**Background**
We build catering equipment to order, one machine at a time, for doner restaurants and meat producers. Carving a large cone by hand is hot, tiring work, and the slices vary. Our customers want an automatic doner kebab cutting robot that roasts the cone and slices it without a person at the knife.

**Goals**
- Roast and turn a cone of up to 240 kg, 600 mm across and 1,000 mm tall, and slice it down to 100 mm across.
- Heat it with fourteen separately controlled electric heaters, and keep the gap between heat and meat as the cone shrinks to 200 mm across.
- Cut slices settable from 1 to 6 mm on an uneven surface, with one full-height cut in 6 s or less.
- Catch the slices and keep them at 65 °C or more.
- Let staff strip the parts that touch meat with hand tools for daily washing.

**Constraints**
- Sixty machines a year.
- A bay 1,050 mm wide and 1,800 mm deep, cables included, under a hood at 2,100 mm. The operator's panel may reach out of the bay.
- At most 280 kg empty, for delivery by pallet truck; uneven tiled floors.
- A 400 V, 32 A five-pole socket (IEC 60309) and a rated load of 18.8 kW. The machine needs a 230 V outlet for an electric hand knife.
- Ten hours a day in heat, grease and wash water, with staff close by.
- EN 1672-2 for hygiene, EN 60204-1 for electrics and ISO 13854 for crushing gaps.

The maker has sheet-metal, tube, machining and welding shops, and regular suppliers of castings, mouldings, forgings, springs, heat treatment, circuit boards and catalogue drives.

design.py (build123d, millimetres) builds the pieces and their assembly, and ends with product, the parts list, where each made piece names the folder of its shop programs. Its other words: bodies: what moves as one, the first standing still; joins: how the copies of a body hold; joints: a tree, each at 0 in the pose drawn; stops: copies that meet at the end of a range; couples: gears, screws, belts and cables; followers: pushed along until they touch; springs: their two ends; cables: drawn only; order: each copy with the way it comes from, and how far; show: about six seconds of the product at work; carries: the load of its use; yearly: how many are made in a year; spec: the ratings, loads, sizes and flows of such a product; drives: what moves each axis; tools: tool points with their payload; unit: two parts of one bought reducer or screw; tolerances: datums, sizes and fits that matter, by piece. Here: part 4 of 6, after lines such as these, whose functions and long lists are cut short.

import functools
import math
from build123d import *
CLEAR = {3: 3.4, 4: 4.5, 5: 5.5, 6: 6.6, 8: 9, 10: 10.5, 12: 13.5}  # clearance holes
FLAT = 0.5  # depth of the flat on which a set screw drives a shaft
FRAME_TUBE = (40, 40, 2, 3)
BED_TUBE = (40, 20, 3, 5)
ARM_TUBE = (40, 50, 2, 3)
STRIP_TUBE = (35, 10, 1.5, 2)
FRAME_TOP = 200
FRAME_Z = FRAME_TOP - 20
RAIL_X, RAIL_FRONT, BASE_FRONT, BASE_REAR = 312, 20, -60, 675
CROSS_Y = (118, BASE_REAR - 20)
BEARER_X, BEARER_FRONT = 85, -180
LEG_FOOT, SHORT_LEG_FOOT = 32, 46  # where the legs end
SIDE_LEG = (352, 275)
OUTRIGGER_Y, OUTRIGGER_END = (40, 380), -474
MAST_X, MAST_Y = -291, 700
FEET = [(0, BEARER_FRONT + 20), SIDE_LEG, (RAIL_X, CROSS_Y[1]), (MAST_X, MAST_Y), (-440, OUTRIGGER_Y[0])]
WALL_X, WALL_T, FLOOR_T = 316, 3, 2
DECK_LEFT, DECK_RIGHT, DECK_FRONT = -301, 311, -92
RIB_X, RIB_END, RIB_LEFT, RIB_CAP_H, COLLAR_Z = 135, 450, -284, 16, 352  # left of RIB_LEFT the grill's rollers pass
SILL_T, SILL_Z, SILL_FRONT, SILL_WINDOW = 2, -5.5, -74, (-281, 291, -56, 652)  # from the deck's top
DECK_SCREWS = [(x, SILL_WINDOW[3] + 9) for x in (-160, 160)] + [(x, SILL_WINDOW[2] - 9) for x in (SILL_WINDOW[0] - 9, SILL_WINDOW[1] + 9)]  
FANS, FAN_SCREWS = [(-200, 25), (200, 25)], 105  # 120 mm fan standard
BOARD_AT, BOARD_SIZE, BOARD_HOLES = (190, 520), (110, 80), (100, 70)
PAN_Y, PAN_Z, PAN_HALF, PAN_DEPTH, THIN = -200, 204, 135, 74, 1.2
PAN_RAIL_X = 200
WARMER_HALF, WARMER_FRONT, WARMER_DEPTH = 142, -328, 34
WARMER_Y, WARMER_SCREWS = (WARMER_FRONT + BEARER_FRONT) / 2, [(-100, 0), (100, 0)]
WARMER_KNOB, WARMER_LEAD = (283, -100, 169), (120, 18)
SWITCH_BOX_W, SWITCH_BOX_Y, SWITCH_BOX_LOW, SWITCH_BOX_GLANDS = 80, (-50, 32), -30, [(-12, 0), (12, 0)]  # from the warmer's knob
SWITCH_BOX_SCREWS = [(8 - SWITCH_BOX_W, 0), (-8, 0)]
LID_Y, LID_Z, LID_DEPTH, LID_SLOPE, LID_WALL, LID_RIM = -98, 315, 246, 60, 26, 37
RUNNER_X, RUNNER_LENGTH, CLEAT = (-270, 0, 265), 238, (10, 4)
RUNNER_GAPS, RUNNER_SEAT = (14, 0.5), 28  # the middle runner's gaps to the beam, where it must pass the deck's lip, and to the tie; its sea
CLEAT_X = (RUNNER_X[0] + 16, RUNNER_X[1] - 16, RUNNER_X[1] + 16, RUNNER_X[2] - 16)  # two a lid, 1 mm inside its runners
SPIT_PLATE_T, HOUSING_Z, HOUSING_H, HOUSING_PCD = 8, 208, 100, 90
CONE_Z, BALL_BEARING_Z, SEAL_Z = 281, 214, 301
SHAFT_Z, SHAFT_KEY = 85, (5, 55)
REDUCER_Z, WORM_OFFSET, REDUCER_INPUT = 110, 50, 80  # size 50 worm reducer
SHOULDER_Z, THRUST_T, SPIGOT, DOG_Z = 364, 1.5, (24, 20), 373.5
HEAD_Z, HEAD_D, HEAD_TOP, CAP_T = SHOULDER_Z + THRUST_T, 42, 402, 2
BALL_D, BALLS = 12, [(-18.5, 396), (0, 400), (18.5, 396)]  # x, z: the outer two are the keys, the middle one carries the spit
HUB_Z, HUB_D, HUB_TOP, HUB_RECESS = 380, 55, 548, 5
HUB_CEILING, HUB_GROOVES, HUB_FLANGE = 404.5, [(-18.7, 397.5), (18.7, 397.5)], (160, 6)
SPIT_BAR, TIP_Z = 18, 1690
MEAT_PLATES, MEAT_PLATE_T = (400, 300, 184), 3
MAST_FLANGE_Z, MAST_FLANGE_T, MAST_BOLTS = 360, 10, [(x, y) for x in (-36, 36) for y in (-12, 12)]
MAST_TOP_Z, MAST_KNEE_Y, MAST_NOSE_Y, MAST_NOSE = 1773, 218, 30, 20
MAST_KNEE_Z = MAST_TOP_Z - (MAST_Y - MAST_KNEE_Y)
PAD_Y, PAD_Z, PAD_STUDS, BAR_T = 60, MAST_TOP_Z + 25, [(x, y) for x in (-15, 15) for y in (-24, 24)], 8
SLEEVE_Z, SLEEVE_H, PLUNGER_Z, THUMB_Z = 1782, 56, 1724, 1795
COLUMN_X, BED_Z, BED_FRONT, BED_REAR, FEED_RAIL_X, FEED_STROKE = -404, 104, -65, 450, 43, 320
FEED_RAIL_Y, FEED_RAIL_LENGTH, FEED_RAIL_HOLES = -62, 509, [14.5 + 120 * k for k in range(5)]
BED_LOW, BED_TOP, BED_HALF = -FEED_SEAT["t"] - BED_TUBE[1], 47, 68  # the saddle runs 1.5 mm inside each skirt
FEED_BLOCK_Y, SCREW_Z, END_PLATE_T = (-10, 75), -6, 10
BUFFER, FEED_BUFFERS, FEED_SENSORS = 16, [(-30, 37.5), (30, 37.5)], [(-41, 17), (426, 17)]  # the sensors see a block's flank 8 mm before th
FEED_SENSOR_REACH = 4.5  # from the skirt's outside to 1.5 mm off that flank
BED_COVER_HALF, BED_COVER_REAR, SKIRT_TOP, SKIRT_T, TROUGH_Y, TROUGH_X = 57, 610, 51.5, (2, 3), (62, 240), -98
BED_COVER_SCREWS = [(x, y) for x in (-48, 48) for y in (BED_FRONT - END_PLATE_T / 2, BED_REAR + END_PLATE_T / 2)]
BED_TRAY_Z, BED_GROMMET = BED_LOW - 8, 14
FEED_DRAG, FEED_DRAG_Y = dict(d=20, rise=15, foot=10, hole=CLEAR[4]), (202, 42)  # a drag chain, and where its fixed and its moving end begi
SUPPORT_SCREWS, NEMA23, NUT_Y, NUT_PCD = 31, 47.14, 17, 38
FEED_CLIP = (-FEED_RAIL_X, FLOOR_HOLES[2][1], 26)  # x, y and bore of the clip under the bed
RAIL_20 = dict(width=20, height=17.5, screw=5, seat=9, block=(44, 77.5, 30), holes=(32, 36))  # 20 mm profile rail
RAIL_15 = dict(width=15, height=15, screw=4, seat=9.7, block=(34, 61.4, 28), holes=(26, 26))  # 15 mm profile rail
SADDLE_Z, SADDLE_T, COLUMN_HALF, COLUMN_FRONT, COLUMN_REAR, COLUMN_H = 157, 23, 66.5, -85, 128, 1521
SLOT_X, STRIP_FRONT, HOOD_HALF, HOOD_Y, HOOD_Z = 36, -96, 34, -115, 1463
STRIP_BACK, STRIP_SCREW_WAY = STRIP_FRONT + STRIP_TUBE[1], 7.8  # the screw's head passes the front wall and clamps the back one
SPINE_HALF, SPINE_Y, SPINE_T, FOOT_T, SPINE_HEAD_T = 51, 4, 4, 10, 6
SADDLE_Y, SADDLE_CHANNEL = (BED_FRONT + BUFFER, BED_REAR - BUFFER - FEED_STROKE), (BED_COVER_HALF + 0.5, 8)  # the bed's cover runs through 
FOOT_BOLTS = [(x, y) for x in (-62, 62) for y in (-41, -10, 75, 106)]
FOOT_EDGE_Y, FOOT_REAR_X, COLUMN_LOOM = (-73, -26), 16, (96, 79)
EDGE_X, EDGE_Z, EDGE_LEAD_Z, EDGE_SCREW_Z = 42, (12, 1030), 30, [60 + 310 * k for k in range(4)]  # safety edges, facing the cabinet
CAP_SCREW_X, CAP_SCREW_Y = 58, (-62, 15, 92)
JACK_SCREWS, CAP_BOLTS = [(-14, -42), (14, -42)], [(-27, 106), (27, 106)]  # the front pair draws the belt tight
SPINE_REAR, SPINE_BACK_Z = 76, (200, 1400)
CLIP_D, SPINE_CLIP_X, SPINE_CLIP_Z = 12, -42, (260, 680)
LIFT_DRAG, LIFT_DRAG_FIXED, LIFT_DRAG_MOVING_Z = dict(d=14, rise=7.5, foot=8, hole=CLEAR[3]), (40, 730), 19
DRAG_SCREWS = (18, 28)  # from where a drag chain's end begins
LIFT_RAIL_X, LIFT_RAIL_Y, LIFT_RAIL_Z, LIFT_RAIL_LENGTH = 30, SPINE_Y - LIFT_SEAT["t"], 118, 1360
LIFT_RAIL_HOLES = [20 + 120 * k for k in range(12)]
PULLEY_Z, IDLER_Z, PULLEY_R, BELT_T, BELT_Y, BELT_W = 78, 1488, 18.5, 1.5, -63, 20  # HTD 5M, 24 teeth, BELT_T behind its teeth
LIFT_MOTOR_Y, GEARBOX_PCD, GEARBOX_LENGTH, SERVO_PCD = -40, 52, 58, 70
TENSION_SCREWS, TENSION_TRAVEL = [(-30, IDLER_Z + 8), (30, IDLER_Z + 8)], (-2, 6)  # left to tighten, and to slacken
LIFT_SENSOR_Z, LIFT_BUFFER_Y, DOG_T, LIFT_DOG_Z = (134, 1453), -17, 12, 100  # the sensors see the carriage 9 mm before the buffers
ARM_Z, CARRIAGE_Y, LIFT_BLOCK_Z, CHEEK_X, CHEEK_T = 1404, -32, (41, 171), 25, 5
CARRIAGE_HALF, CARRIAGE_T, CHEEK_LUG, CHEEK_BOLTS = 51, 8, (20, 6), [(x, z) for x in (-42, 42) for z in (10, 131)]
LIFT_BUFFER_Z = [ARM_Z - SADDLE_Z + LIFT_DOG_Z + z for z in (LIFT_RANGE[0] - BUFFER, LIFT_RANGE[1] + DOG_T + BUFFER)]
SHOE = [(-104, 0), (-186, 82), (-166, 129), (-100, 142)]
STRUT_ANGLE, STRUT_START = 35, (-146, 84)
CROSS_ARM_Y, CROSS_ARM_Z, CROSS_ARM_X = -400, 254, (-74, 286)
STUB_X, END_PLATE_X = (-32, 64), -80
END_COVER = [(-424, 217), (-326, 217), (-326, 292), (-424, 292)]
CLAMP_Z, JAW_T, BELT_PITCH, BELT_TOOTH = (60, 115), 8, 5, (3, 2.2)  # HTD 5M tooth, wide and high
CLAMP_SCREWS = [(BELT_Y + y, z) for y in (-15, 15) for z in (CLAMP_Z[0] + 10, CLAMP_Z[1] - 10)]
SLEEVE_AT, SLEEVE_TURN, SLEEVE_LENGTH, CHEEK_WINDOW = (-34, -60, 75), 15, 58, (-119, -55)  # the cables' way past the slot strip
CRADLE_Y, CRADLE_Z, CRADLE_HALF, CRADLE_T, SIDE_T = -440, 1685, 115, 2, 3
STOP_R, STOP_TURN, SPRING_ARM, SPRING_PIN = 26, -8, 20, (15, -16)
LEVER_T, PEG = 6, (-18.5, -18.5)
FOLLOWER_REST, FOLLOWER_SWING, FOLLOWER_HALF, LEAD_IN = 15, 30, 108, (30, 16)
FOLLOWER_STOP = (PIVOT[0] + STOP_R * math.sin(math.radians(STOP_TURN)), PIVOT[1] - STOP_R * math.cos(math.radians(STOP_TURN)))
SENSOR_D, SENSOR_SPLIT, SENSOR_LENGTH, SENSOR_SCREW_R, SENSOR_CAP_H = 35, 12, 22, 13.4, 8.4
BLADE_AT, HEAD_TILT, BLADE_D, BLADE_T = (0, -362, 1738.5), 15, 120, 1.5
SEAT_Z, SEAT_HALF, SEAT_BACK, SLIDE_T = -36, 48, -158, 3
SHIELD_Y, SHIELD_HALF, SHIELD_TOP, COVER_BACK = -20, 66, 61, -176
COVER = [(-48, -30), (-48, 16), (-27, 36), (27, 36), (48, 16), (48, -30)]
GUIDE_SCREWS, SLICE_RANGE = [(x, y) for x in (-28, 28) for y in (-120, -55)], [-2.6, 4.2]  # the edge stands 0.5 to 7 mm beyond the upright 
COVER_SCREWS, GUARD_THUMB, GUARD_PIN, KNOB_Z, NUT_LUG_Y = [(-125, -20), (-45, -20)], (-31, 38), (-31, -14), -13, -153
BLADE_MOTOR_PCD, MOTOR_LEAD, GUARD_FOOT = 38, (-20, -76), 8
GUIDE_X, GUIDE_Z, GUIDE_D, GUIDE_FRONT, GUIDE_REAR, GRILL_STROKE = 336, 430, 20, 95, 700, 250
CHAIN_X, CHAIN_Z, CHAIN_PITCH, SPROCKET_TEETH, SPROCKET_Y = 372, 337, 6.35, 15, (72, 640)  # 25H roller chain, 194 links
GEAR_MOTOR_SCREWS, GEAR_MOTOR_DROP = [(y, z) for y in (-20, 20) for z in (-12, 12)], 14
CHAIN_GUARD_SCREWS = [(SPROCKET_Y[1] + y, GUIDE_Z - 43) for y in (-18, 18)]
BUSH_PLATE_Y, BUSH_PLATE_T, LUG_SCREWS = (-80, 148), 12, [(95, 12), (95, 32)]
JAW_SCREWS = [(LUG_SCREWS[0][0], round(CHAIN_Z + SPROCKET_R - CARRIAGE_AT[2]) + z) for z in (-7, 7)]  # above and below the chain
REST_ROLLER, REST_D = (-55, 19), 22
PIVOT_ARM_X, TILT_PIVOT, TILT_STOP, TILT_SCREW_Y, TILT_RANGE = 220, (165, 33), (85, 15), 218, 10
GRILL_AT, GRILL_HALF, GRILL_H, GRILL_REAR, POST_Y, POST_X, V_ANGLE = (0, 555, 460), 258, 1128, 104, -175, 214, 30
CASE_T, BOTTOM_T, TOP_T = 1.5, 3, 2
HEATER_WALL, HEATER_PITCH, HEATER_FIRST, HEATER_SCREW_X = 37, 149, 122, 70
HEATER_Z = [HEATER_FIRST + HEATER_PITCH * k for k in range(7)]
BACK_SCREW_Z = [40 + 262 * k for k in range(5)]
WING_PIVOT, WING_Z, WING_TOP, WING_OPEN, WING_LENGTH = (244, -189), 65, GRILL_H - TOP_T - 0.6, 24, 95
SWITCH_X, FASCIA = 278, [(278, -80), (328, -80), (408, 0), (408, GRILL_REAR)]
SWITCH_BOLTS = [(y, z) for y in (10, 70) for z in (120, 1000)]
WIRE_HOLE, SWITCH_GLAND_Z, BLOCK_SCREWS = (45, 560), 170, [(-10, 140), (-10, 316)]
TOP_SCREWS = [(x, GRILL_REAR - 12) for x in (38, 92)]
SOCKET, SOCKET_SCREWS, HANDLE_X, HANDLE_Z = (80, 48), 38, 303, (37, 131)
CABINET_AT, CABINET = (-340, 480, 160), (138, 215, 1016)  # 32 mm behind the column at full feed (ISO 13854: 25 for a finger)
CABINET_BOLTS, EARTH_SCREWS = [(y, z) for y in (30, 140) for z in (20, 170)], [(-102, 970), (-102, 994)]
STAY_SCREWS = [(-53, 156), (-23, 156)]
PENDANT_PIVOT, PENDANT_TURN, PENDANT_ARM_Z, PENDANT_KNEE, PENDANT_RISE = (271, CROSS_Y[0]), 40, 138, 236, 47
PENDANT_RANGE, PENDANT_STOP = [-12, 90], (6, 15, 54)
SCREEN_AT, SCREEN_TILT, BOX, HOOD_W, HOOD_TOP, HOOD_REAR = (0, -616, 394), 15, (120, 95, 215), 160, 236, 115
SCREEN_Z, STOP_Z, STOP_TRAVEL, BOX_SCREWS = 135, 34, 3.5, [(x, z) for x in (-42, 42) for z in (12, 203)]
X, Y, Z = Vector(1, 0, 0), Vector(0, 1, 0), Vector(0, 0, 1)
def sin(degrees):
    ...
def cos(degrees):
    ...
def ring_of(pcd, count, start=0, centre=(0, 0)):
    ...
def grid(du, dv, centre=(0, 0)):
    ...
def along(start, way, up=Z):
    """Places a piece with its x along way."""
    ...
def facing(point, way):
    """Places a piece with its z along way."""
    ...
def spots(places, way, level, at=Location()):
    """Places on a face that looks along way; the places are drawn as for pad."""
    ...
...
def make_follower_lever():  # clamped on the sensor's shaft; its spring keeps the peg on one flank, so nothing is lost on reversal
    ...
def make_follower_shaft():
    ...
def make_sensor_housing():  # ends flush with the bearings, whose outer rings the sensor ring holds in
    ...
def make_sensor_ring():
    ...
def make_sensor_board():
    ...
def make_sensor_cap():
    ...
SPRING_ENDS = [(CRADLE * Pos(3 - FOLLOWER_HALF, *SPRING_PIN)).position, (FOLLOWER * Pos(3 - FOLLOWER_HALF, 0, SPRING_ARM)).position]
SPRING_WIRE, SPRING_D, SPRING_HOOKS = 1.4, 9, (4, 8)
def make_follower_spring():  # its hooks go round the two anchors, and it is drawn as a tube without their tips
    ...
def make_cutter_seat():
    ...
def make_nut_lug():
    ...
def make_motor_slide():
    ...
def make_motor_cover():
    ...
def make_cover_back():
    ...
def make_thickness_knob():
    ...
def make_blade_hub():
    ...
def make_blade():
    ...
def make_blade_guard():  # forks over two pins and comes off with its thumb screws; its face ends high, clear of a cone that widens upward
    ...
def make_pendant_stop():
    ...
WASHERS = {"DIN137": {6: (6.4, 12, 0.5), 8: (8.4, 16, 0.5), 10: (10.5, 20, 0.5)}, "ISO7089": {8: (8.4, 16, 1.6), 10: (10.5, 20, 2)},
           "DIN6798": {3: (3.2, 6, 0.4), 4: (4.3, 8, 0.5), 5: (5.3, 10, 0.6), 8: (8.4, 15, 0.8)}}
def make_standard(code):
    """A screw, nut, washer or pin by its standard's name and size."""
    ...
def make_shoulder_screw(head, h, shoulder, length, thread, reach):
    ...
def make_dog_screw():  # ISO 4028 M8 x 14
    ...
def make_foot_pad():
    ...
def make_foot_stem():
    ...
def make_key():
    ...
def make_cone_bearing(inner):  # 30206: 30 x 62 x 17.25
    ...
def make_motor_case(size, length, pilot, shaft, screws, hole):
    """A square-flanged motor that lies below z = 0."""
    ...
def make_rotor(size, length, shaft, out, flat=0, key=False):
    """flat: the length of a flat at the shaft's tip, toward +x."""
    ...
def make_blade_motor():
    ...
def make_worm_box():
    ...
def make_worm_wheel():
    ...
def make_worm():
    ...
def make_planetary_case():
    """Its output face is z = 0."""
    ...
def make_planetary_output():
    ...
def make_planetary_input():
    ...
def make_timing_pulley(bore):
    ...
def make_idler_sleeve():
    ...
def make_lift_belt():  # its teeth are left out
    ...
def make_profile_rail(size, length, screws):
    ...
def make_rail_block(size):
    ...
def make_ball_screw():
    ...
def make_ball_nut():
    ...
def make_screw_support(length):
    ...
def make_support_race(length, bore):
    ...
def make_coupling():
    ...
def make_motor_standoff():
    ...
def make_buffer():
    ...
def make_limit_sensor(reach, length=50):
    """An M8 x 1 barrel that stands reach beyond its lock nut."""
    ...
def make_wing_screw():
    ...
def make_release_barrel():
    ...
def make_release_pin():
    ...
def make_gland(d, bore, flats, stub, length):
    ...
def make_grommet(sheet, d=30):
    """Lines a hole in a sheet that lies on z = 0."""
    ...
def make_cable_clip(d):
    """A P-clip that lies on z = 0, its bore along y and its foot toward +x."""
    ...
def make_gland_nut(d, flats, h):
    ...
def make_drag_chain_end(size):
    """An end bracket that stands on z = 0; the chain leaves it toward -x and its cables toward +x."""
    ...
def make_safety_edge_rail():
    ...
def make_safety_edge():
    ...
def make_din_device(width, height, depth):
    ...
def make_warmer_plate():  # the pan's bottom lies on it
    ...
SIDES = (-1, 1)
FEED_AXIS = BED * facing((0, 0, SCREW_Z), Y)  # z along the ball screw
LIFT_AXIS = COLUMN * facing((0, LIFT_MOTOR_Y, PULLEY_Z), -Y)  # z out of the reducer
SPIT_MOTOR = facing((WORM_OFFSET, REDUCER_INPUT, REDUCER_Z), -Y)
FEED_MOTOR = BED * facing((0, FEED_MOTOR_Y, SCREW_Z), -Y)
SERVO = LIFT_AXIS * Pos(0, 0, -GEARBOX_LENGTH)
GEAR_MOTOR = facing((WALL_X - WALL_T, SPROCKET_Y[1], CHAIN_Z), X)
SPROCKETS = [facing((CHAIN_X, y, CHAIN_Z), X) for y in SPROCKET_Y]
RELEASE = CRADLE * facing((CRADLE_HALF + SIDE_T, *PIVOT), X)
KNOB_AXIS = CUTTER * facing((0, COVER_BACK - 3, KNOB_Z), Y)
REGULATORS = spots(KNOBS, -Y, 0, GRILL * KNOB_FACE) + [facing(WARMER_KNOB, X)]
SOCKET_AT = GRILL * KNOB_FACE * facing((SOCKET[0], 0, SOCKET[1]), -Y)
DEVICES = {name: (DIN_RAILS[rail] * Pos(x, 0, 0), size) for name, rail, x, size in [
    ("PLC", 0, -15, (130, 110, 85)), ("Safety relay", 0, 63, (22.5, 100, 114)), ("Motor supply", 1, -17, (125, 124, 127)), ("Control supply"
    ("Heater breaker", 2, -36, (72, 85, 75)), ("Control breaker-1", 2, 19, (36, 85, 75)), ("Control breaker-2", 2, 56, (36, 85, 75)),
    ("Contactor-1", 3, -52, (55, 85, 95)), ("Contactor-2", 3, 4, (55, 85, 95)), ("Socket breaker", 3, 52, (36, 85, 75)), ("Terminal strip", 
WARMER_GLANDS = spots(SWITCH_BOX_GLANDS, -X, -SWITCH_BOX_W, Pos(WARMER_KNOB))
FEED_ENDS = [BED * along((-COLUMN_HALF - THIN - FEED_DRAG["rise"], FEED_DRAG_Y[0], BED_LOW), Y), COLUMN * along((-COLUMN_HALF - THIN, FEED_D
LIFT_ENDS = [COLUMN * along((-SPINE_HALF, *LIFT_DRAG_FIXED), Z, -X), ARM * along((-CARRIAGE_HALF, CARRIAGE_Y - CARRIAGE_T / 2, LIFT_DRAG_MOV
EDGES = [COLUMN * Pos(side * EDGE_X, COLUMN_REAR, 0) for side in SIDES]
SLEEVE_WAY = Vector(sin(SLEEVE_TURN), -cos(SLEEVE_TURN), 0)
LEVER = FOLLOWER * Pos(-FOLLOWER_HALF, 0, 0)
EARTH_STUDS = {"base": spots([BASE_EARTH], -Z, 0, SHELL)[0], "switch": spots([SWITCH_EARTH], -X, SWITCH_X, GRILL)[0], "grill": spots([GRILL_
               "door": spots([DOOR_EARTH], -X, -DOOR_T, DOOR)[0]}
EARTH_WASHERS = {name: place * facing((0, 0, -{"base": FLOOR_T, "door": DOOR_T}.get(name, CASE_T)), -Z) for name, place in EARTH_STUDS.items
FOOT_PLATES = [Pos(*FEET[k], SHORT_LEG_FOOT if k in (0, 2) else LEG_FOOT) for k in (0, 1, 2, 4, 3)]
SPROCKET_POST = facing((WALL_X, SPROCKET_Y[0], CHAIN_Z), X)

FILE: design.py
REST_AXIS = CARRIAGE * facing((-PIVOT_ARM_X - 6, *REST_ROLLER), X)
WING_PINS = [(side * WING_PIVOT[0], WING_PIVOT[1]) for side in SIDES]
MAST_FLANGE_BOLTS = [(MAST_X + x, MAST_Y + y) for x, y in MAST_BOLTS]
STUDS = [(MAST_X + x, PAD_Y + y) for x, y in PAD_STUDS]


def both_sides(places, half, at):
    return spots(places, -X, -half, at) + spots(places, X, half, at)


def drag_screws(end):
    return spots([(x, 0) for x in DRAG_SCREWS], Z, CASE_T, end)


def pendant_stop_at(side):
    """On the right rail's inner face, where the arm's flank arrives at that end of its range."""
    turn, x = PENDANT_TURN + PENDANT_RANGE[side > 0], RAIL_X - 20
    y = PENDANT_PIVOT[1] + (side * 20 - (x - PENDANT_PIVOT[0]) * cos(turn)) / sin(turn)
    return Pos(x, y - PENDANT_STOP[1] * (side < 0), FRAME_Z + 10)


HARDWARE = {"Cap screw": "ISO4762", "Button screw": "ISO7380", "Sheet screw": "TAPPING", "Nut": "ISO4032", "Bush nut": "ISO4035", "Thin nut": "ISO4035", "Lock nut M6": "DIN980", "Lock nut": "ISO7040", "Dome nut": "DIN1587",
            "Wave washer": "DIN137", "Washer": "ISO7089", "Lock washer": "DIN6798", "Clip": "DIN6799", "Standoff": "STANDOFF", "Stud": "ROD", "Set screw": "ISO4026", "Pin": "ISO2338"}
SHEET_SCREW = "Sheet screw 4.2x9.5"
FIXINGS = {
    "foot nuts": ("Nut M12", FOOT_PLATES),
    "spit housing": ("Cap screw M8x30", spots(ring_of(HOUSING_PCD, 4, 45), Z, HOUSING_Z + 10)),
    "spit motor": ("Cap screw M6x14", spots(grid(69.6, 69.6), -Z, -6, SPIT_MOTOR)),
    "feed rails": ("Cap screw M5x20", spots([(x, FEED_RAIL_Y + y) for x in (-FEED_RAIL_X, FEED_RAIL_X) for y in FEED_RAIL_HOLES], Z, RAIL_20["seat"], BED)),
    "ball nut": ("Cap screw M5x20", spots(ring_of(NUT_PCD, 4, 45), Z, NUT_Y + 25, FEED_AXIS)),
    "front support": ("Cap screw M4x20", spots(grid(SUPPORT_SCREWS, SUPPORT_SCREWS), -Z, BED_FRONT - END_PLATE_T, FEED_AXIS)),
    "rear support": ("Cap screw M4x20", spots(grid(SUPPORT_SCREWS, SUPPORT_SCREWS), Z, BED_REAR + END_PLATE_T, FEED_AXIS)),
    "feed motor": ("Cap screw M5x14", spots(grid(NEMA23, NEMA23), -Z, -6, FEED_MOTOR)),
    "coupling": ("Set screw M4x6", [FEED_AXIS * facing((0, FLAT - shaft / 2 - 6, BED_REAR + z), -Y) for shaft, z in ((10, 22), (8, 42))]),
    "saddle": ("Cap screw M5x14", spots(SADDLE_SCREWS, Z, -SADDLE_CHANNEL[1] - 6, COLUMN)),
    "nut bracket": ("Cap screw M6x20", spots(NUT_BRACKET_SCREWS, Z, -SADDLE_CHANNEL[1] - 7, COLUMN)),
    "bed cover": ("Button screw M4x8", spots(BED_COVER_SCREWS, Z, BED_TOP + 2, BED)),
    "spine": ("Cap screw M5x25", spots(FOOT_BOLTS, Z, FOOT_T, COLUMN)),
    "lift rails": ("Cap screw M4x16", spots(SPINE_RAIL_SCREWS, -Y, LIFT_RAIL_Y - RAIL_15["seat"], COLUMN)),
    "lift reducer": ("Cap screw M5x12", spots(ring_of(GEARBOX_PCD, 4, 45), Z, SPINE_T, LIFT_AXIS)),
    "servo": ("Cap screw M4x14", spots(ring_of(SERVO_PCD, 4, 45), -Z, -6, SERVO)),
    "servo hub": ("Set screw M4x5", [SERVO * facing((10.5 - FLAT, 0, 7), X)]),
    "lift pulley": ("Set screw M4x6", [LIFT_AXIS * facing((13, 0, LIFT_MOTOR_Y - BELT_Y), X)]),
    "tensioner": ("Cap screw M6x16", spots(TENSION_SCREWS, -Y, SPINE_Y - 4, COLUMN)),
    "tensioner nuts": ("Nut M6", spots(TENSION_SCREWS, Y, SPINE_Y + SPINE_T, COLUMN)),
    "belt jacks": ("Cap screw M5x40", spots(JACK_SCREWS, Z, COLUMN_H, COLUMN)),
    "spine clips": (SHEET_SCREW, spots(SPINE_CLIP_SCREWS, Y, SPINE_REAR + 2 + CLIP_T, COLUMN)),
    "bed drag end": (SHEET_SCREW, drag_screws(FEED_ENDS[0])),
    "column drag end": (SHEET_SCREW, drag_screws(FEED_ENDS[1])),
    "spine drag end": ("Button screw M3x6", drag_screws(LIFT_ENDS[0])),
    "arm drag end": ("Button screw M3x6", drag_screws(LIFT_ENDS[1])),
    **{f"safety edge {k}": ("Button screw M4x8", spots([(0, z) for z in EDGE_SCREW_Z], -Y, -THIN, edge)) for k, edge in enumerate(EDGES, 1)},
    "feed clip": ("Button screw M4x6", spots([FEED_CLIP_SCREW], -Z, BED_LOW - CLIP_T, BED)),
    "idler": ("Cap screw M8x40", spots([(0, IDLER_Z)], -Y, BELT_Y - 14, COLUMN)),
    "carriage plate": ("Cap screw M4x12", spots(CARRIAGE_SCREWS, -Y, CARRIAGE_Y - CARRIAGE_T, ARM)),
    "cheek lugs": ("Cap screw M6x12", spots(CHEEK_BOLTS, -Y, CARRIAGE_Y - CARRIAGE_T - CHEEK_LUG[1], ARM)),
    "belt clamp": ("Cap screw M4x20", spots(CLAMP_SCREWS, X, CHEEK_X + CHEEK_T, ARM)),
    "column sides": ("Button screw M4x8", both_sides([(y, FOOT_T / 2) for y in FOOT_EDGE_Y], COLUMN_HALF + THIN, COLUMN) + spots([(side * FOOT_REAR_X, FOOT_T / 2) for side in SIDES], Y, COLUMN_REAR, COLUMN)),
    "column cap": (SHEET_SCREW, spots([(x, y) for x in (-CAP_SCREW_X, CAP_SCREW_X) for y in CAP_SCREW_Y], Z, COLUMN_H + CASE_T, COLUMN)),
    "spine head": ("Cap screw M5x10", spots(CAP_BOLTS, Z, COLUMN_H + CASE_T, COLUMN)),
    "slot strip": ("Cap screw M4x12", spots([(0, FOOT_T / 2)], -Y, STRIP_BACK - STRIP_TUBE[2], COLUMN)),
    "end cover": ("Button screw M3x6", [facing((COLUMN_X + END_PLATE_X + 3, END_COVER[k][0] + side * THIN, ARM_Z + CROSS_ARM_Z), side * Y) for k, side in ((0, -1), (2, 1))]),
    "follower stop": ("Pin 5x10", spots([FOLLOWER_STOP], X, -CRADLE_HALF - SIDE_T - 0.5, CRADLE)),
    "follower clip": ("Clip 6", [SENSOR * Pos(0, 0, SENSOR_SPLIT + 0.05)]),
    "follower peg": ("Pin 4x10", spots([PEG], X, -LEVER_T, LEVER)),
    "follower lever": ("Set screw M3x6", spots([(-LEVER_T / 2, 0)], Y, 9.3, LEVER)),
    "sensor": ("Cap screw M3x35", spots([(0, -SENSOR_SCREW_R), (0, SENSOR_SCREW_R)], Z, SENSOR_LENGTH + 1.6 + SENSOR_CAP_H, SENSOR)),
    "blade motor": ("Button screw M4x8", spots(ring_of(BLADE_MOTOR_PCD, 4, 45), Z, SHIELD_Y + SLIDE_T, BLADE)),
    "blade hub": ("Set screw M4x6", [BLADE * facing((9.5, 0, -11.5), X)]),
    "knob clip": ("Clip 6", [KNOB_AXIS * Pos(0, 0, 3.05) * Rot(0, 0, -90)]),
    "knob washer": ("Wave washer M8", [KNOB_AXIS * facing((0, 0, -0.05), -Z)]),
    "guide nuts": ("Thin nut M5", spots(GUIDE_SCREWS, -Z, SEAT_Z - SLIDE_T, CUTTER)),
    "guard nuts": ("Nut M5", [CUTTER * facing((side * (SHIELD_HALF - SLIDE_T), *GUARD_THUMB), -side * X) for side in SIDES]),
    "motor cover": ("Button screw M3x5", both_sides(COVER_SCREWS, COVER[-1][0], CUTTER)),
    "gear motor": ("Button screw M4x8", spots(GEAR_MOTOR_SCREWS, Z, WALL_T, GEAR_MOTOR)),
    "sprocket": ("Set screw M4x6", [SPROCKETS[1] * facing((10.2, 0, -7.5), X)]),
    "post washer": ("Washer M8", spots([(0, 0)], -Z, -WALL_T, SPROCKET_POST)),
    "post screw": ("Cap screw M8x20", spots([(0, 0)], -Z, -WALL_T - 1.6, SPROCKET_POST)),
    "deck": (SHEET_SCREW, spots(DECK_SCREWS, Z, 0, DECK)),
    "cabinet stay": (SHEET_SCREW, spots(STAY_SCREWS, Z, CABINET[2] + 3, CABINET_FRAME)),
    "chain guard": (SHEET_SCREW, spots(CHAIN_GUARD_SCREWS, X, GUIDE_X + 20 + CASE_T)),
    "chain lug": ("Cap screw M5x10", spots(LUG_SCREWS, X, GUIDE_X + 32, CARRIAGE)),
    "chain jaw": ("Button screw M4x16", spots(JAW_SCREWS, X, CHAIN_X + 8, CARRIAGE)),
    "guide bar": ("Button screw M8x20", [facing((GUIDE_X, GUIDE_FRONT - 6, GUIDE_Z), -Y), facing((GUIDE_X, GUIDE_REAR + 6, GUIDE_Z), Y)]),
    **{f"heaters {k + 1}": ("Button screw M4x8", spots([(x, z) for x in (-HEATER_SCREW_X, HEATER_SCREW_X) for z in HEATER_Z], Y, HEATER_WALL + CASE_T, GRILL * bank)) for k, bank in enumerate(BANKS)},
    "window pegs": ("Pin 5x8", spots(BANK_SCREWS, Z, 0, GRILL)),
    "window frames": ("Sheet screw 4.2x13", spots(BANK_SCREWS, Z, GRILL_H, GRILL)),
    "switch housing": ("Cap screw M8x35", spots(SWITCH_BOLTS, -X, GRILL_HALF - CASE_T, GRILL)),
    "switch housing nuts": ("Nut M8", spots(SWITCH_BOLTS, X, SWITCH_X + CASE_T, GRILL)),
    "regulators": ("Bush nut M10x0.75", REGULATORS[:-1]),
    "warmer regulator": ("Bush nut M10x0.75", REGULATORS[-1:]),
    "terminal block": (SHEET_SCREW, spots(BLOCK_SCREWS, X, SWITCH_X + CASE_T + 4, GRILL)),
    "socket": (SHEET_SCREW, spots(grid(SOCKET_SCREWS, SOCKET_SCREWS), Z, 4, SOCKET_AT)),
    "handle": ("Cap screw M6x10", spots([(HANDLE_X, z) for z in HANDLE_Z], Y, FASCIA[0][1] + CASE_T, GRILL)),
    "grill back": (SHEET_SCREW, spots([(x, z) for x in (13 - GRILL_HALF, GRILL_HALF - 13) for z in BACK_SCREW_Z], Y, GRILL_REAR + 1, GRILL)),
    "switch back": (SHEET_SCREW, spots([(x, z) for x in (SWITCH_X + 13, FASCIA[-1][0] - 13) for z in BACK_SCREW_Z], Y, GRILL_REAR + CASE_T, GRILL)),
    "switch top": (SHEET_SCREW, spots([(SWITCH_X + x, y) for x, y in TOP_SCREWS], Z, GRILL_H, GRILL)),
    **{f"{name} earth": ("Button screw M5x12", [place]) for name, place in EARTH_STUDS.items()},
    **{f"{name} earth nut": ("Nut M5", [place * Pos(0, 0, 0.6)]) for name, place in EARTH_WASHERS.items()},
    "wing washers": ("Wave washer M6", spots(WING_PINS, Z, WING_TOP + 0.05, GRILL) + spots(WING_PINS, Z, WING_Z - 0.55, GRILL)),
    "wing pins": ("Button screw M6x12", spots(WING_PINS, Z, GRILL_H, GRILL) + spots(WING_PINS, -Z, WING_Z - 2.6, GRILL)),
    "wing nuts": ("Lock nut M6", spots(WING_PINS, -Z, WING_TOP - CASE_T, GRILL) + spots(WING_PINS, Z, WING_Z + CASE_T, GRILL)),
    "mast": ("Cap screw M8x30", spots(MAST_FLANGE_BOLTS, Z, MAST_FLANGE_Z + 2 * MAST_FLANGE_T)),
    "mast nuts": ("Nut M8", spots(MAST_FLANGE_BOLTS, -Z, MAST_FLANGE_Z)),
    "top studs": ("Stud M6x20", spots(STUDS, Z, PAD_Z + 20.5)),
    "top bar": ("Dome nut M6", spots(STUDS, Z, PAD_Z + 6 + BAR_T)),
    "base rails": (SHEET_SCREW, spots(BASE_DIN_SCREWS, Z, FLOOR_T + 1, SHELL)),
    "drivers": (SHEET_SCREW, spots(DRIVER_FEET, Z, FLOOR_T + 3, SHELL)),
    "board posts": ("Standoff M3x8", spots(grid(*BOARD_HOLES, BOARD_AT), Z, 0, SHELL)),
    "board": ("Cap screw M3x6", spots(grid(*BOARD_HOLES, BOARD_AT), Z, 9.6, SHELL)),
    "fans": ("Button screw M4x20", spots([p for fan in FANS for p in grid(FAN_SCREWS, FAN_SCREWS, fan)], -Z, -8, SHELL)),
    "warmer": ("Button screw M4x8", spots([(x, WARMER_Y + y) for x, y in WARMER_SCREWS], -Z, FRAME_TOP - WARMER_DEPTH)),
    "warmer switch lid": (SHEET_SCREW, spots(SWITCH_BOX_SCREWS, -Y, SWITCH_BOX_Y[0] - CASE_T, Pos(WARMER_KNOB))),
    "cabinet foot": ("Cap screw M5x60", spots([p for p in CABINET_BOLTS if p[1] < 40], -X, -CASE_T, CABINET_FRAME)),

    "cabinet": ("Cap screw M5x35", spots([p for p in CABINET_BOLTS if p[1] > 40], -X, -CASE_T, CABINET_FRAME)),
    "cabinet foot nuts": ("Nut M5", spots([(CABINET_AT[1] + y, CABINET_AT[2] + z) for y, z in CABINET_BOLTS if z < 40], X, FRAME_TUBE[0] / 2 - RAIL_X)),
    "cabinet nuts": ("Nut M5", spots([(CABINET_AT[1] + y, CABINET_AT[2] + z) for y, z in CABINET_BOLTS if z > 40], X, WALL_T - WALL_X)),
    "cabinet rails": (SHEET_SCREW, spots(CABINET_DIN_SCREWS, -X, -CASE_T - 1, CABINET_FRAME)),
    "earth bar": ("Button screw M4x8", spots(EARTH_SCREWS, -Y, 0, CABINET_FRAME)),
    "pendant box": (SHEET_SCREW, spots(BOX_SCREWS, Y, BOX[1] + 3, SCREEN)),
    "pendant washer": ("Washer M10", spots([PENDANT_PIVOT], -Z, PENDANT_ARM_Z - 20)),
    "pendant pin": ("Cap screw M10x100", spots([PENDANT_PIVOT], -Z, PENDANT_ARM_Z - 22)),
    "pendant spring": ("Wave washer M10", spots([PENDANT_PIVOT], Z, FRAME_TOP + FLOOR_T + 0.05)),
    "pendant nut": ("Lock nut M10", spots([PENDANT_PIVOT], Z, FRAME_TOP + FLOOR_T + 0.6)),
}
# These screws clamp too little metal to keep their preload, so each has a serrated washer under its head
LOCKED = {3: ["end cover", "motor cover"], 4: ["bed cover", "feed clip", "safety edge 1", "safety edge 2", "column sides", "blade motor", "gear motor", "warmer", "earth bar"],
          5: ["spine head", "chain lug"], 8: ["post screw", "guide bar"]}
for size, groups in LOCKED.items():
    for screws in groups:
        kind, seats = FIXINGS[screws]
        FIXINGS[screws] = (kind, [seat * Pos(0, 0, WASHERS["DIN6798"][size][2]) for seat in seats])
        FIXINGS[f"{screws} washers"] = (f"Lock washer M{size}", seats)


def standard_code(name):
    kind, _, size = name.rpartition(" ")
    return f"{HARDWARE.get(name, HARDWARE[kind])} {size}"


def fitted(name):
    """Every copy of a standard part, in the order of FIXINGS."""
    return [place * make_standard(standard_code(name)) for piece, places in FIXINGS.values() if piece == name for place in places]


def device(name):
    place, size = DEVICES[name]
    return place * make_din_device(*size)


def each(places, piece):
    return [place * piece for place in places]


def lean(angle):
    """A direction that rises toward the front."""
    return Vector(0, -cos(angle), sin(angle))


def on_slope(a, b, at):
    """Places a sheet along the line from (y, z) a to b."""
    way = Vector(0, b[0] - a[0], b[1] - a[1])
    return at * along((0, *a), way, way.cross(X))


if __name__ == "__main__":
    assembly = Compound(children=[
        # frame
        along((RAIL_X, RAIL_FRONT, FRAME_Z), Y) * make_right_rail(),  # Right rail-1
        along((-RAIL_X, RAIL_FRONT, FRAME_Z), Y) * make_left_rail(),  # Left rail-1
        *each([Pos(0, y, FRAME_Z) for y in CROSS_Y], make_cross_member()),  # Cross member
        *each([PENDANT * Pos(0, 0, z - 20 + FRAME_TUBE[2]) for z in (FRAME_Z, PENDANT_ARM_Z)], make_pivot_spacer()),  # Pivot spacer
        *each([along((side * BEARER_X, BEARER_FRONT, FRAME_Z), Y) for side in SIDES], make_bearer()),  # Bearer
        Pos(20 - BEARER_X, FEET[0][1], FRAME_Z) * make_front_tie(),  # Front tie-1
        *each([along((*FEET[k], SHORT_LEG_FOOT), Z, X) for k in (0, 2)], make_leg()),  # Leg
        along((*SIDE_LEG, LEG_FOOT), Z, X) * make_side_leg(),  # Side leg-1
        along((MAST_X, MAST_Y, LEG_FOOT), Z, X) * make_mast_leg(),  # Mast leg-1
        *each([along((-RAIL_X, y, LEG_FOOT + 40), Z, Y) for y in OUTRIGGER_Y], make_hanger()),  # Hanger
        *each([Pos(OUTRIGGER_END, y, LEG_FOOT + 20) for y in OUTRIGGER_Y], make_outrigger()),  # Outrigger
        *each([Pos(*SIDE_LEG, FRAME_TOP - 2), facing((RAIL_X, RAIL_FRONT, FRAME_Z), -Y)], make_tube_cap()),  # Tube cap
        *each(FOOT_PLATES[:4], make_foot_plate()),  # Foot plate
        FOOT_PLATES[4] * make_mast_foot_plate(),  # Mast foot plate-1
        *each([Pos(*foot, 0) for foot in FEET], make_foot_pad()),  # Foot pad
        *each([Pos(*foot, 0) for foot in FEET], make_foot_stem()),  # Foot stem
        *each([BED * along((side * FEED_RAIL_X, BED_FRONT, BED_LOW + BED_TUBE[1] / 2), Y) for side in SIDES], make_bed_tube()),  # Bed tube
        *each([BED * along((-FEED_RAIL_X, BED_FRONT, 0), Y), BED * along((FEED_RAIL_X, BED_REAR, 0), -Y)], make_feed_rail_seat()),  # Feed rail seat
        BED * Pos(0, BED_FRONT - END_PLATE_T, 0) * make_bed_front_plate(),  # Bed front plate-1
        BED * Pos(0, BED_REAR, 0) * make_bed_rear_plate(),  # Bed rear plate-1
        BED * Pos(BED_HALF, 0, 0) * make_right_bed_skirt(),  # Right bed skirt-1
        BED * make_left_bed_skirt(),  # Left bed skirt-1
        BED * make_bed_tray(),  # Bed tray-1
        BED * make_bed_cover(),  # Bed cover-1
        BED * facing((0, BED_COVER_REAR, SCREW_Z), Y) * make_grommet(2, BED_GROMMET),  # Bed grommet-1
        *each([pendant_stop_at(side) for side in SIDES], make_pendant_stop()),  # Pendant stop
        # base shell and deck
        SHELL * make_spit_plate(),  # Spit plate-1
        SHELL * make_base_floor(),  # Base floor-1
        SHELL * Pos(WALL_X, 0, 0) * make_right_wall(),  # Right wall-1
        SHELL * Pos(-WALL_X, 0, 0) * make_left_wall(),  # Left wall-1
        SHELL * Pos(0, BASE_FRONT, 0) * make_front_wall(),  # Front wall-1
        SHELL * Pos(0, BASE_REAR, 0) * Rot(0, 0, 180) * make_rear_wall(),  # Rear wall-1
        DECK * Pos(0, 0, SILL_Z) * make_deck_sill(),  # Deck sill-1
        DECK * Pos(0, 0, SILL_Z + SILL_T) * make_deck_gasket(),  # Deck gasket-1
        DECK * make_deck(),  # Deck-1
        Pos(0, 0, COLLAR_Z) * make_deck_collar(),  # Deck collar-1
        Pos(0, 0, COLLAR_Z + 4) * make_ring(38, 62, 7),  # Deck seal-1
        *each([DECK * along((side * RIB_X, DECK_FRONT + 5, 6), Y) for side in SIDES], make_deck_rib()),  # Deck rib
        DECK * Pos(RIB_LEFT, RIB_END + 6, 6) * make_deck_cross_rib(),  # Deck cross rib-1
        *each(spots([(side * RIB_X, 6) for side in SIDES], -Y, DECK_FRONT + 5, DECK), make_rib_cap()),  # Rib cap
        # pan, lids and warmer
        PAN * make_pan(),  # Pan-1
        *each([PAN * Rot(0, 0, turn) * Pos(WALL_X, 0, 0) for turn in (0, 180)], make_pan_end()),  # Pan end
        PAN * Pos(0, 0, THIN) * make_strainer(),  # Strainer-1
        LID * make_left_lid(),  # Left lid-1
        LID * make_right_lid(),  # Right lid-1
        *each([Pos(x, BASE_FRONT - 20, LID_Z) for x in CLEAT_X], make_lid_cleat()),  # Lid cleat
        Pos(WALL_T - WALL_X, BASE_FRONT - 10, LID_Z - 10) * make_lid_beam(),  # Lid beam-1
        *each([along((x, BASE_FRONT - 20, LID_Z - 10), -Y) for x in RUNNER_X[::2]], make_lid_runner()),  # Lid runner
        *each([Pos(RUNNER_X[1], BASE_FRONT - 20 - y, LID_Z - 20) for y in (RUNNER_SEAT, RUNNER_LENGTH)], make_runner_seat()),  # Runner seat
        along((RUNNER_X[1], BASE_FRONT - 20 - RUNNER_GAPS[0], LID_Z - 10), -Y) * make_middle_runner(),  # Middle runner-1
        Pos(RUNNER_X[0] - 10, BASE_FRONT - 30 - RUNNER_LENGTH, LID_Z - 10) * make_runner_tie(),  # Runner tie-1
        SHELL * make_pan_shelf(),  # Pan shelf-1
        *each([PAN * Pos(side * PAN_RAIL_X, 0, 0) for side in SIDES], make_pan_rail()),  # Pan rail
        Pos(0, WARMER_Y, FRAME_TOP - WARMER_DEPTH) * make_warmer_box(),  # Warmer box-1
        Pos(0, WARMER_Y, FRAME_TOP - WARMER_DEPTH + CASE_T) * make_warmer_plate(),  # Warmer heater-1
        facing((WARMER_LEAD[0], BEARER_FRONT - CASE_T, FRAME_TOP - WARMER_DEPTH + WARMER_LEAD[1]), Y) * make_grommet(CASE_T, 12),  # Warmer grommet-1
        Pos(WARMER_KNOB) * make_warmer_switch_box(),  # Warmer switch box-1
        Pos(WARMER_KNOB) * Pos(0, SWITCH_BOX_Y[1], 0) * make_warmer_switch_end(),  # Warmer switch end-1
        Pos(WARMER_KNOB) * Pos(0, SWITCH_BOX_Y[0] - CASE_T, 0) * make_warmer_switch_lid(),  # Warmer switch lid-1
        *each(WARMER_GLANDS, make_gland(12, 5, 15, 7, 20)),  # Warmer gland
        *each([place * facing((0, 0, -CASE_T), -Z) for place in WARMER_GLANDS], make_gland_nut(12, 15, 3.5)),  # Warmer gland nut
        # spit drive and spit
        Pos(0, 0, HOUSING_Z) * make_spit_housing(),  # Spit housing-1
        Pos(0, 0, BALL_BEARING_Z) * make_ring(38.1, 55, 13),  # Spit bearing outer-1
        Pos(0, 0, BALL_BEARING_Z) * make_ring(30, 38, 13),  # Spit bearing inner-1
        Pos(0, 0, CONE_Z) * make_cone_bearing(False),  # Spit bearing cup-1
        Pos(0, 0, CONE_Z) * make_cone_bearing(True),  # Spit bearing cone-1
        Pos(0, 0, SEAL_Z) * make_ring(38, 62, 7),  # Spit seal-1
        SPIT * Pos(0, 0, SHAFT_Z) * make_spit_shaft(),  # Spit shaft-1
        SPIT * Pos(8.5, 0, SHAFT_Z + SHAFT_KEY[0]) * make_key(),  # Spit key-1
        Pos(0, 0, REDUCER_Z) * make_worm_box(),  # Spit reducer-1
        SPIT * Pos(0, 0, REDUCER_Z) * make_worm_wheel(),  # Spit worm wheel-1
        facing((WORM_OFFSET, 0, REDUCER_Z), Y) * make_worm(),  # Spit worm-1
        SPIT_MOTOR * make_motor_case(86, 98, 73, 14, grid(69.6, 69.6), CLEAR[6]),  # Spit motor-1
        SPIT_MOTOR * make_rotor(86, 98, 14, 32, key=True),  # Spit rotor-1
        Pos(0, 0, SHOULDER_Z) * make_ring(SPIGOT[0] + 0.2, HEAD_D, THRUST_T),  # Thrust washer-1
        SPIT * Pos(0, 0, HEAD_Z) * make_drive_head(),  # Drive head-1
        *each([SPIT * facing((0, side * HEAD_D / 2, DOG_Z), side * Y) for side in SIDES], make_dog_screw()),  # Dog screw
        SPIT * Pos(0, 0, HEAD_TOP) * make_drive_cap(),  # Drive cap-1
        *each([SPIT * Pos(x, 0, z) for x, z in BALLS], make_standard(f"BALL {BALL_D}")),  # Drive ball
        SPIT * Pos(0, 0, HUB_Z) * make_spit_hub(),  # Spit hub-1
        SPIT * Pos(0, 0, HUB_TOP - HUB_FLANGE[1]) * make_hub_flange(),  # Hub flange-1
        SPIT * Pos(0, 0, HUB_TOP - HUB_RECESS) * make_spit_bar(),  # Spit bar-1
        SPIT * Pos(0, 0, TIP_Z) * make_spit_tip(),  # Spit tip-1
        SPIT * Pos(0, 0, HUB_TOP) * make_large_meat_plate(),  # Large meat plate-1
        SPIT * Pos(0, 0, HUB_TOP + MEAT_PLATE_T) * make_middle_meat_plate(),  # Middle meat plate-1
        SPIT * Pos(0, 0, HUB_TOP + 2 * MEAT_PLATE_T) * make_small_meat_plate(),  # Small meat plate-1
        # mast and top holder
        *each([Pos(MAST_X, MAST_Y, MAST_FLANGE_Z + z) for z in (0, MAST_FLANGE_T)], make_mast_flange()),  # Mast flange
        along((MAST_X, MAST_Y, MAST_FLANGE_Z + 2 * MAST_FLANGE_T), Z, Y) * make_mast_post(),  # Mast post-1
        along((MAST_X, MAST_Y, MAST_KNEE_Z), lean(45), lean(135)) * make_mast_slope(),  # Mast slope-1
        along((MAST_X, MAST_KNEE_Y, MAST_TOP_Z), -Y) * make_mast_nose(),  # Mast nose-1
        facing((MAST_X, MAST_NOSE_Y, MAST_TOP_Z), lean(-MAST_NOSE)) * make_mast_cap(),  # Mast cap-1
        Pos(MAST_X, PAD_Y, PAD_Z) * make_mast_pad(),  # Mast pad-1
        Pos(0, 0, PAD_Z + 6) * make_top_bar(),  # Top bar-1
        Pos(0, 0, SLEEVE_Z) * make_holder_sleeve(),  # Holder sleeve-1
        Pos(0, 0, PLUNGER_Z) * make_holder_plunger(),  # Holder plunger-1
        Pos(0, 0, PLUNGER_Z) * make_ring(12, 14.04, 15),  # Holder bush-1
        facing((8.95, 0, THUMB_Z), X) * make_wing_screw(),  # Holder screw-1
        # feed
        *each([BED * along((side * FEED_RAIL_X, FEED_RAIL_Y, 0), Y) for side in SIDES], make_profile_rail(RAIL_20, FEED_RAIL_LENGTH, FEED_RAIL_HOLES)),  # Feed rail
        *each([BED * along((*p, 0), Y) for p in FEED_BLOCKS], make_rail_block(RAIL_20)),  # Feed block
        FEED_AXIS * make_ball_screw(),  # Ball screw-1
        FEED_AXIS * Pos(0, 0, NUT_Y + 15) * make_ball_nut(),  # Ball nut-1
        BED * Pos(0, NUT_Y, SCREW_Z) * make_nut_bracket(),  # Nut bracket-1
        FEED_AXIS * Pos(0, 0, BED_FRONT) * make_screw_support(15),  # Floating support-1
        FEED_AXIS * Pos(0, 0, BED_FRONT) * make_support_race(15, 10),  # Floating race-1
        BED * facing((0, BED_REAR, SCREW_Z), -Y) * make_screw_support(27),  # Fixed support-1
        BED * facing((0, BED_REAR, SCREW_Z), -Y) * make_support_race(27, 12),  # Fixed race-1
        FEED_AXIS * Pos(0, 0, BED_REAR + 17) * Rot(0, 0, 180) * make_coupling(),  # Feed coupling-1
        *each(spots(grid(NEMA23, NEMA23), Z, BED_REAR + END_PLATE_T, FEED_AXIS), make_motor_standoff()),  # Motor standoff
        FEED_MOTOR * make_motor_case(57, 100, 38.1, 8, grid(NEMA23, NEMA23), 5.2),  # Feed motor-1
        FEED_MOTOR * Rot(0, 0, 90) * make_rotor(57, 100, 8, 21, flat=15),  # Feed rotor-1
        *each(spots(FEED_BUFFERS, Y, BED_FRONT, BED) + spots(FEED_BUFFERS, -Y, BED_REAR, BED)
              + [COLUMN * facing((0, LIFT_BUFFER_Y, z), -side * Z) for side, z in zip(SIDES, LIFT_BUFFER_Z)], make_buffer()),  # Buffer
        *each(spots(FEED_SENSORS, X, BED_HALF + SKIRT_T[1], BED), make_limit_sensor(FEED_SENSOR_REACH, 30)),  # Feed limit sensor
        BED * along((*FEED_CLIP[:2], BED_LOW), Y, -Z) * make_cable_clip(FEED_CLIP[2]),  # Feed clip-1
        *each(FEED_ENDS, make_drag_chain_end(FEED_DRAG)),  # Feed drag chain end
        # column
        COLUMN * make_saddle(),  # Saddle-1
        COLUMN * make_spine_foot(),  # Spine foot-1
        COLUMN * make_spine(),  # Spine-1
        COLUMN * Pos(0, SPINE_REAR, 0) * make_spine_back(),  # Spine back-1
        *each(spots([(SPINE_CLIP_X, z) for z in SPINE_CLIP_Z], Y, SPINE_REAR + 2, COLUMN), make_cable_clip(CLIP_D)),  # Cable clip
        *each(LIFT_ENDS, make_drag_chain_end(LIFT_DRAG)),  # Lift drag chain end
        COLUMN * Pos(0, 0, COLUMN_H) * make_spine_head(),  # Spine head-1
        COLUMN * Pos(0, LIFT_MOTOR_Y, PULLEY_Z) * make_lift_motor_bracket(),  # Lift motor bracket-1
        *each([COLUMN * along((side * LIFT_RAIL_X, LIFT_RAIL_Y, LIFT_RAIL_Z + LIFT_RAIL_LENGTH * (side > 0)), -side * Z, -Y) for side in SIDES], make_lift_rail_seat()),  # Lift rail seat
        *each([COLUMN * Pos(0, 0, z) for z in (LIFT_BUFFER_Z[0] - DOG_T, LIFT_BUFFER_Z[1])], make_buffer_post()),  # Buffer post
        *each([COLUMN * along((side * LIFT_RAIL_X, LIFT_RAIL_Y, LIFT_RAIL_Z), Z, -Y) for side in SIDES], make_profile_rail(RAIL_15, LIFT_RAIL_LENGTH, LIFT_RAIL_HOLES)),  # Lift rail
        *each([ARM * along((x, LIFT_RAIL_Y, z), Z, -Y) for x, z in LIFT_BLOCKS], make_rail_block(RAIL_15)),  # Lift block
        *each(spots([(0, z) for z in LIFT_SENSOR_Z], Y, SPINE_Y + SPINE_T, COLUMN), make_limit_sensor(39)),  # Lift limit sensor
        LIFT_AXIS * make_planetary_case(),  # Lift reducer-1
        LIFT_AXIS * make_planetary_output(),  # Lift reducer output-1
        LIFT_AXIS * make_planetary_input(),  # Lift reducer input-1
        SERVO * make_motor_case(60, 98, 50, 11, ring_of(SERVO_PCD, 4, 45), CLEAR[4]),  # Lift servo-1
        SERVO * make_rotor(60, 98, 11, 25, flat=22),  # Lift rotor-1
        COLUMN * facing((0, BELT_Y, PULLEY_Z), -Y) * make_timing_pulley(14),  # Lift pulley-1
        COLUMN * facing((0, BELT_Y, IDLER_Z), -Y) * make_timing_pulley(15.1),  # Lift idler-1
        COLUMN * facing((0, BELT_Y, IDLER_Z), -Y) * make_idler_sleeve(),  # Idler sleeve-1
        COLUMN * Pos(0, BELT_Y, PULLEY_Z) * make_lift_belt(),  # Lift belt-1
        COLUMN * Pos(0, SPINE_Y, IDLER_Z) * make_tensioner_plate(),  # Tensioner plate-1
        COLUMN * facing((0, SPINE_Y - 4, IDLER_Z), -Y) * make_idler_post(),  # Idler post-1
        COLUMN * make_right_column_side(),  # Right column side-1
        COLUMN * make_left_column_side(),  # Left column side-1
        *each(EDGES, make_safety_edge_rail()),  # Safety edge rail
        *each(EDGES, make_safety_edge()),  # Safety edge
        COLUMN * Pos(0, 0, COLUMN_H) * make_column_cap(),  # Column cap-1
        COLUMN * Pos(0, 0, HOOD_Z) * make_column_hood(),  # Column hood-1
        COLUMN * along((0, (STRIP_FRONT + STRIP_BACK) / 2, 0), Z, -Y) * make_slot_strip(),  # Slot strip-1
        COLUMN * facing((0, COLUMN_FRONT + 2, FOOT_T / 2), -Y) * make_strip_spacer(),  # Strip spacer-1
        # arm
        ARM * Pos(0, CARRIAGE_Y, 0) * make_carriage_plate(),  # Carriage plate-1
        ARM * Pos(0, 0, LIFT_DOG_Z) * make_lift_dog(),  # Lift dog-1
        ARM * Pos(CHEEK_X, 0, 0) * make_cheek(),  # Cheek-1
        ARM * Pos(-CHEEK_X - CHEEK_T, 0, 0) * make_cable_cheek(),  # Cable cheek-1
        ARM * along(SLEEVE_AT, SLEEVE_WAY) * make_cable_sleeve(),  # Cable sleeve-1
        *each([ARM * Pos(x, CARRIAGE_Y - CARRIAGE_T, z) * Rot(0, 180 * (x < 0), 0) for x, z in CHEEK_BOLTS], make_cheek_lug()),  # Cheek lug
        on_slope(SHOE[0], SHOE[1], ARM) * make_shoe_front(),  # Shoe front-1
        on_slope(SHOE[2], SHOE[3], ARM) * Pos(4, 0, 0) * make_shoe_top(),  # Shoe top-1
        ARM * along((0, *STRUT_START), lean(STRUT_ANGLE), lean(STRUT_ANGLE + 90)) * make_strut(),  # Strut-1
        ARM * Pos(0, CROSS_ARM_Y, CROSS_ARM_Z) * make_cross_arm(),  # Cross arm-1

        ARM * Pos(0, CROSS_ARM_Y, CROSS_ARM_Z - 37.5) * make_arm_stub(),  # Arm stub-1
        ARM * Pos(STUB_X[1], CROSS_ARM_Y, CROSS_ARM_Z - 37.5) * make_stub_cap(),  # Stub cap-1
        ARM * Pos(CROSS_ARM_X[0], CROSS_ARM_Y, CROSS_ARM_Z) * make_arm_end_plate(),  # Arm end plate-1
        ARM * Pos(CROSS_ARM_X[0], CROSS_ARM_Y, CROSS_ARM_Z) * make_arm_end_cover(),  # Arm end cover-1
        ARM * Pos(PULLEY_R + BELT_T, 0, 0) * make_belt_pad(),  # Belt pad-1
        ARM * Pos(PULLEY_R + BELT_T - JAW_T, 0, 0) * make_belt_jaw(),  # Belt jaw-1
        spots([(CROSS_ARM_X[1] - 75, CROSS_ARM_Z)], Y, CROSS_ARM_Y + 18, ARM)[0] * make_grommet(ARM_TUBE[2], 10),  # Arm grommet-1
        # cradle and follower
        spots([(CROSS_ARM_Y - CRADLE_Y, -32)], X, -CRADLE_HALF - SIDE_T, CRADLE)[0] * make_grommet(SIDE_T, 16),  # Cradle grommet-1
        CRADLE * make_cradle(),  # Cradle-1
        CRADLE * Pos(-CRADLE_HALF, 0, 0) * make_cradle_left_plate(),  # Cradle left plate-1
        CRADLE * Pos(CRADLE_HALF, 0, 0) * make_cradle_right_plate(),  # Cradle right plate-1
        FOLLOWER * make_follower(),  # Follower-1
        LEVER * make_follower_lever(),  # Follower lever-1
        SENSOR * Rot(0, 0, -FOLLOWER_REST) * make_follower_shaft(),  # Follower shaft-1
        *each([SENSOR * Pos(0, 0, SENSOR_SPLIT - z) for z in (10, 5)], make_ring(10.7, 16, 5)),  # Follower bearing outer
        *each([SENSOR * Pos(0, 0, SENSOR_SPLIT - z) for z in (10, 5)], make_ring(8, 10.6, 5)),  # Follower bearing inner
        SENSOR * Pos(0, 0, 15.5) * make_standard("MAGNET 6x3"),  # Sensor magnet-1
        SENSOR * make_sensor_housing(),  # Sensor housing-1
        SENSOR * Pos(0, 0, SENSOR_SPLIT) * make_sensor_ring(),  # Sensor ring-1
        SENSOR * Pos(0, 0, SENSOR_LENGTH + 1.6) * Rot(0, 180, 0) * make_sensor_board(),  # Sensor board-1
        SENSOR * Pos(0, 0, SENSOR_LENGTH + 1.6) * make_sensor_cap(),  # Sensor cap-1
        facing(SPRING_ENDS[0], (SPRING_ENDS[1] - SPRING_ENDS[0]).normalized()) * Pos(0, 0, SPRING_HOOKS[0]) * make_follower_spring(),  # Follower spring-1
        *each(spots([SPRING_PIN], X, 12 - CRADLE_HALF, CRADLE) + spots([(0, SPRING_ARM)], X, 12, LEVER), make_shoulder_screw(7, 2.5, 4, 12, 3, 4)),  # Spring anchor
        RELEASE * make_release_barrel(),  # Release barrel-1
        RELEASE * make_release_pin(),  # Release pin-1
        # cutter
        CUTTER * make_cutter_seat(),  # Cutter seat-1
        CUTTER * Pos(0, NUT_LUG_Y, SEAT_Z) * make_nut_lug(),  # Nut lug-1
        CUTTER * make_motor_slide(),  # Motor slide-1
        *each(spots(GUIDE_SCREWS, Z, SEAT_Z + SLIDE_T + 0.1, CUTTER), make_shoulder_screw(11, 2.7, 7, SLIDE_T + 0.1, 5, 7)),  # Guide screw
        BLADE * Pos(0, 0, SHIELD_Y) * make_blade_motor(),  # Blade motor-1
        BLADE * Pos(0, 0, SHIELD_Y) * make_rotor(57, 105, 8, 13.5, flat=10),  # Blade rotor-1
        BLADE * make_blade_hub(),  # Blade hub-1
        BLADE * make_blade(),  # Blade-1
        BLADE * Pos(0, 0, BLADE_T) * make_shoulder_screw(22, 3, 5.9, 0.1, 6, 6.9),  # Blade screw-1
        CUTTER * make_motor_cover(),  # Motor cover-1
        CUTTER * Pos(0, COVER_BACK, 0) * make_cover_back(),  # Cover back-1
        KNOB_AXIS * make_thickness_knob(),  # Thickness knob-1
        CUTTER * make_blade_guard(),  # Blade guard-1
        *each(both_sides([GUARD_PIN], SHIELD_HALF + 1.5, CUTTER), make_shoulder_screw(7, 1.8, 4, 1.5, 3, 3)),  # Guard pin
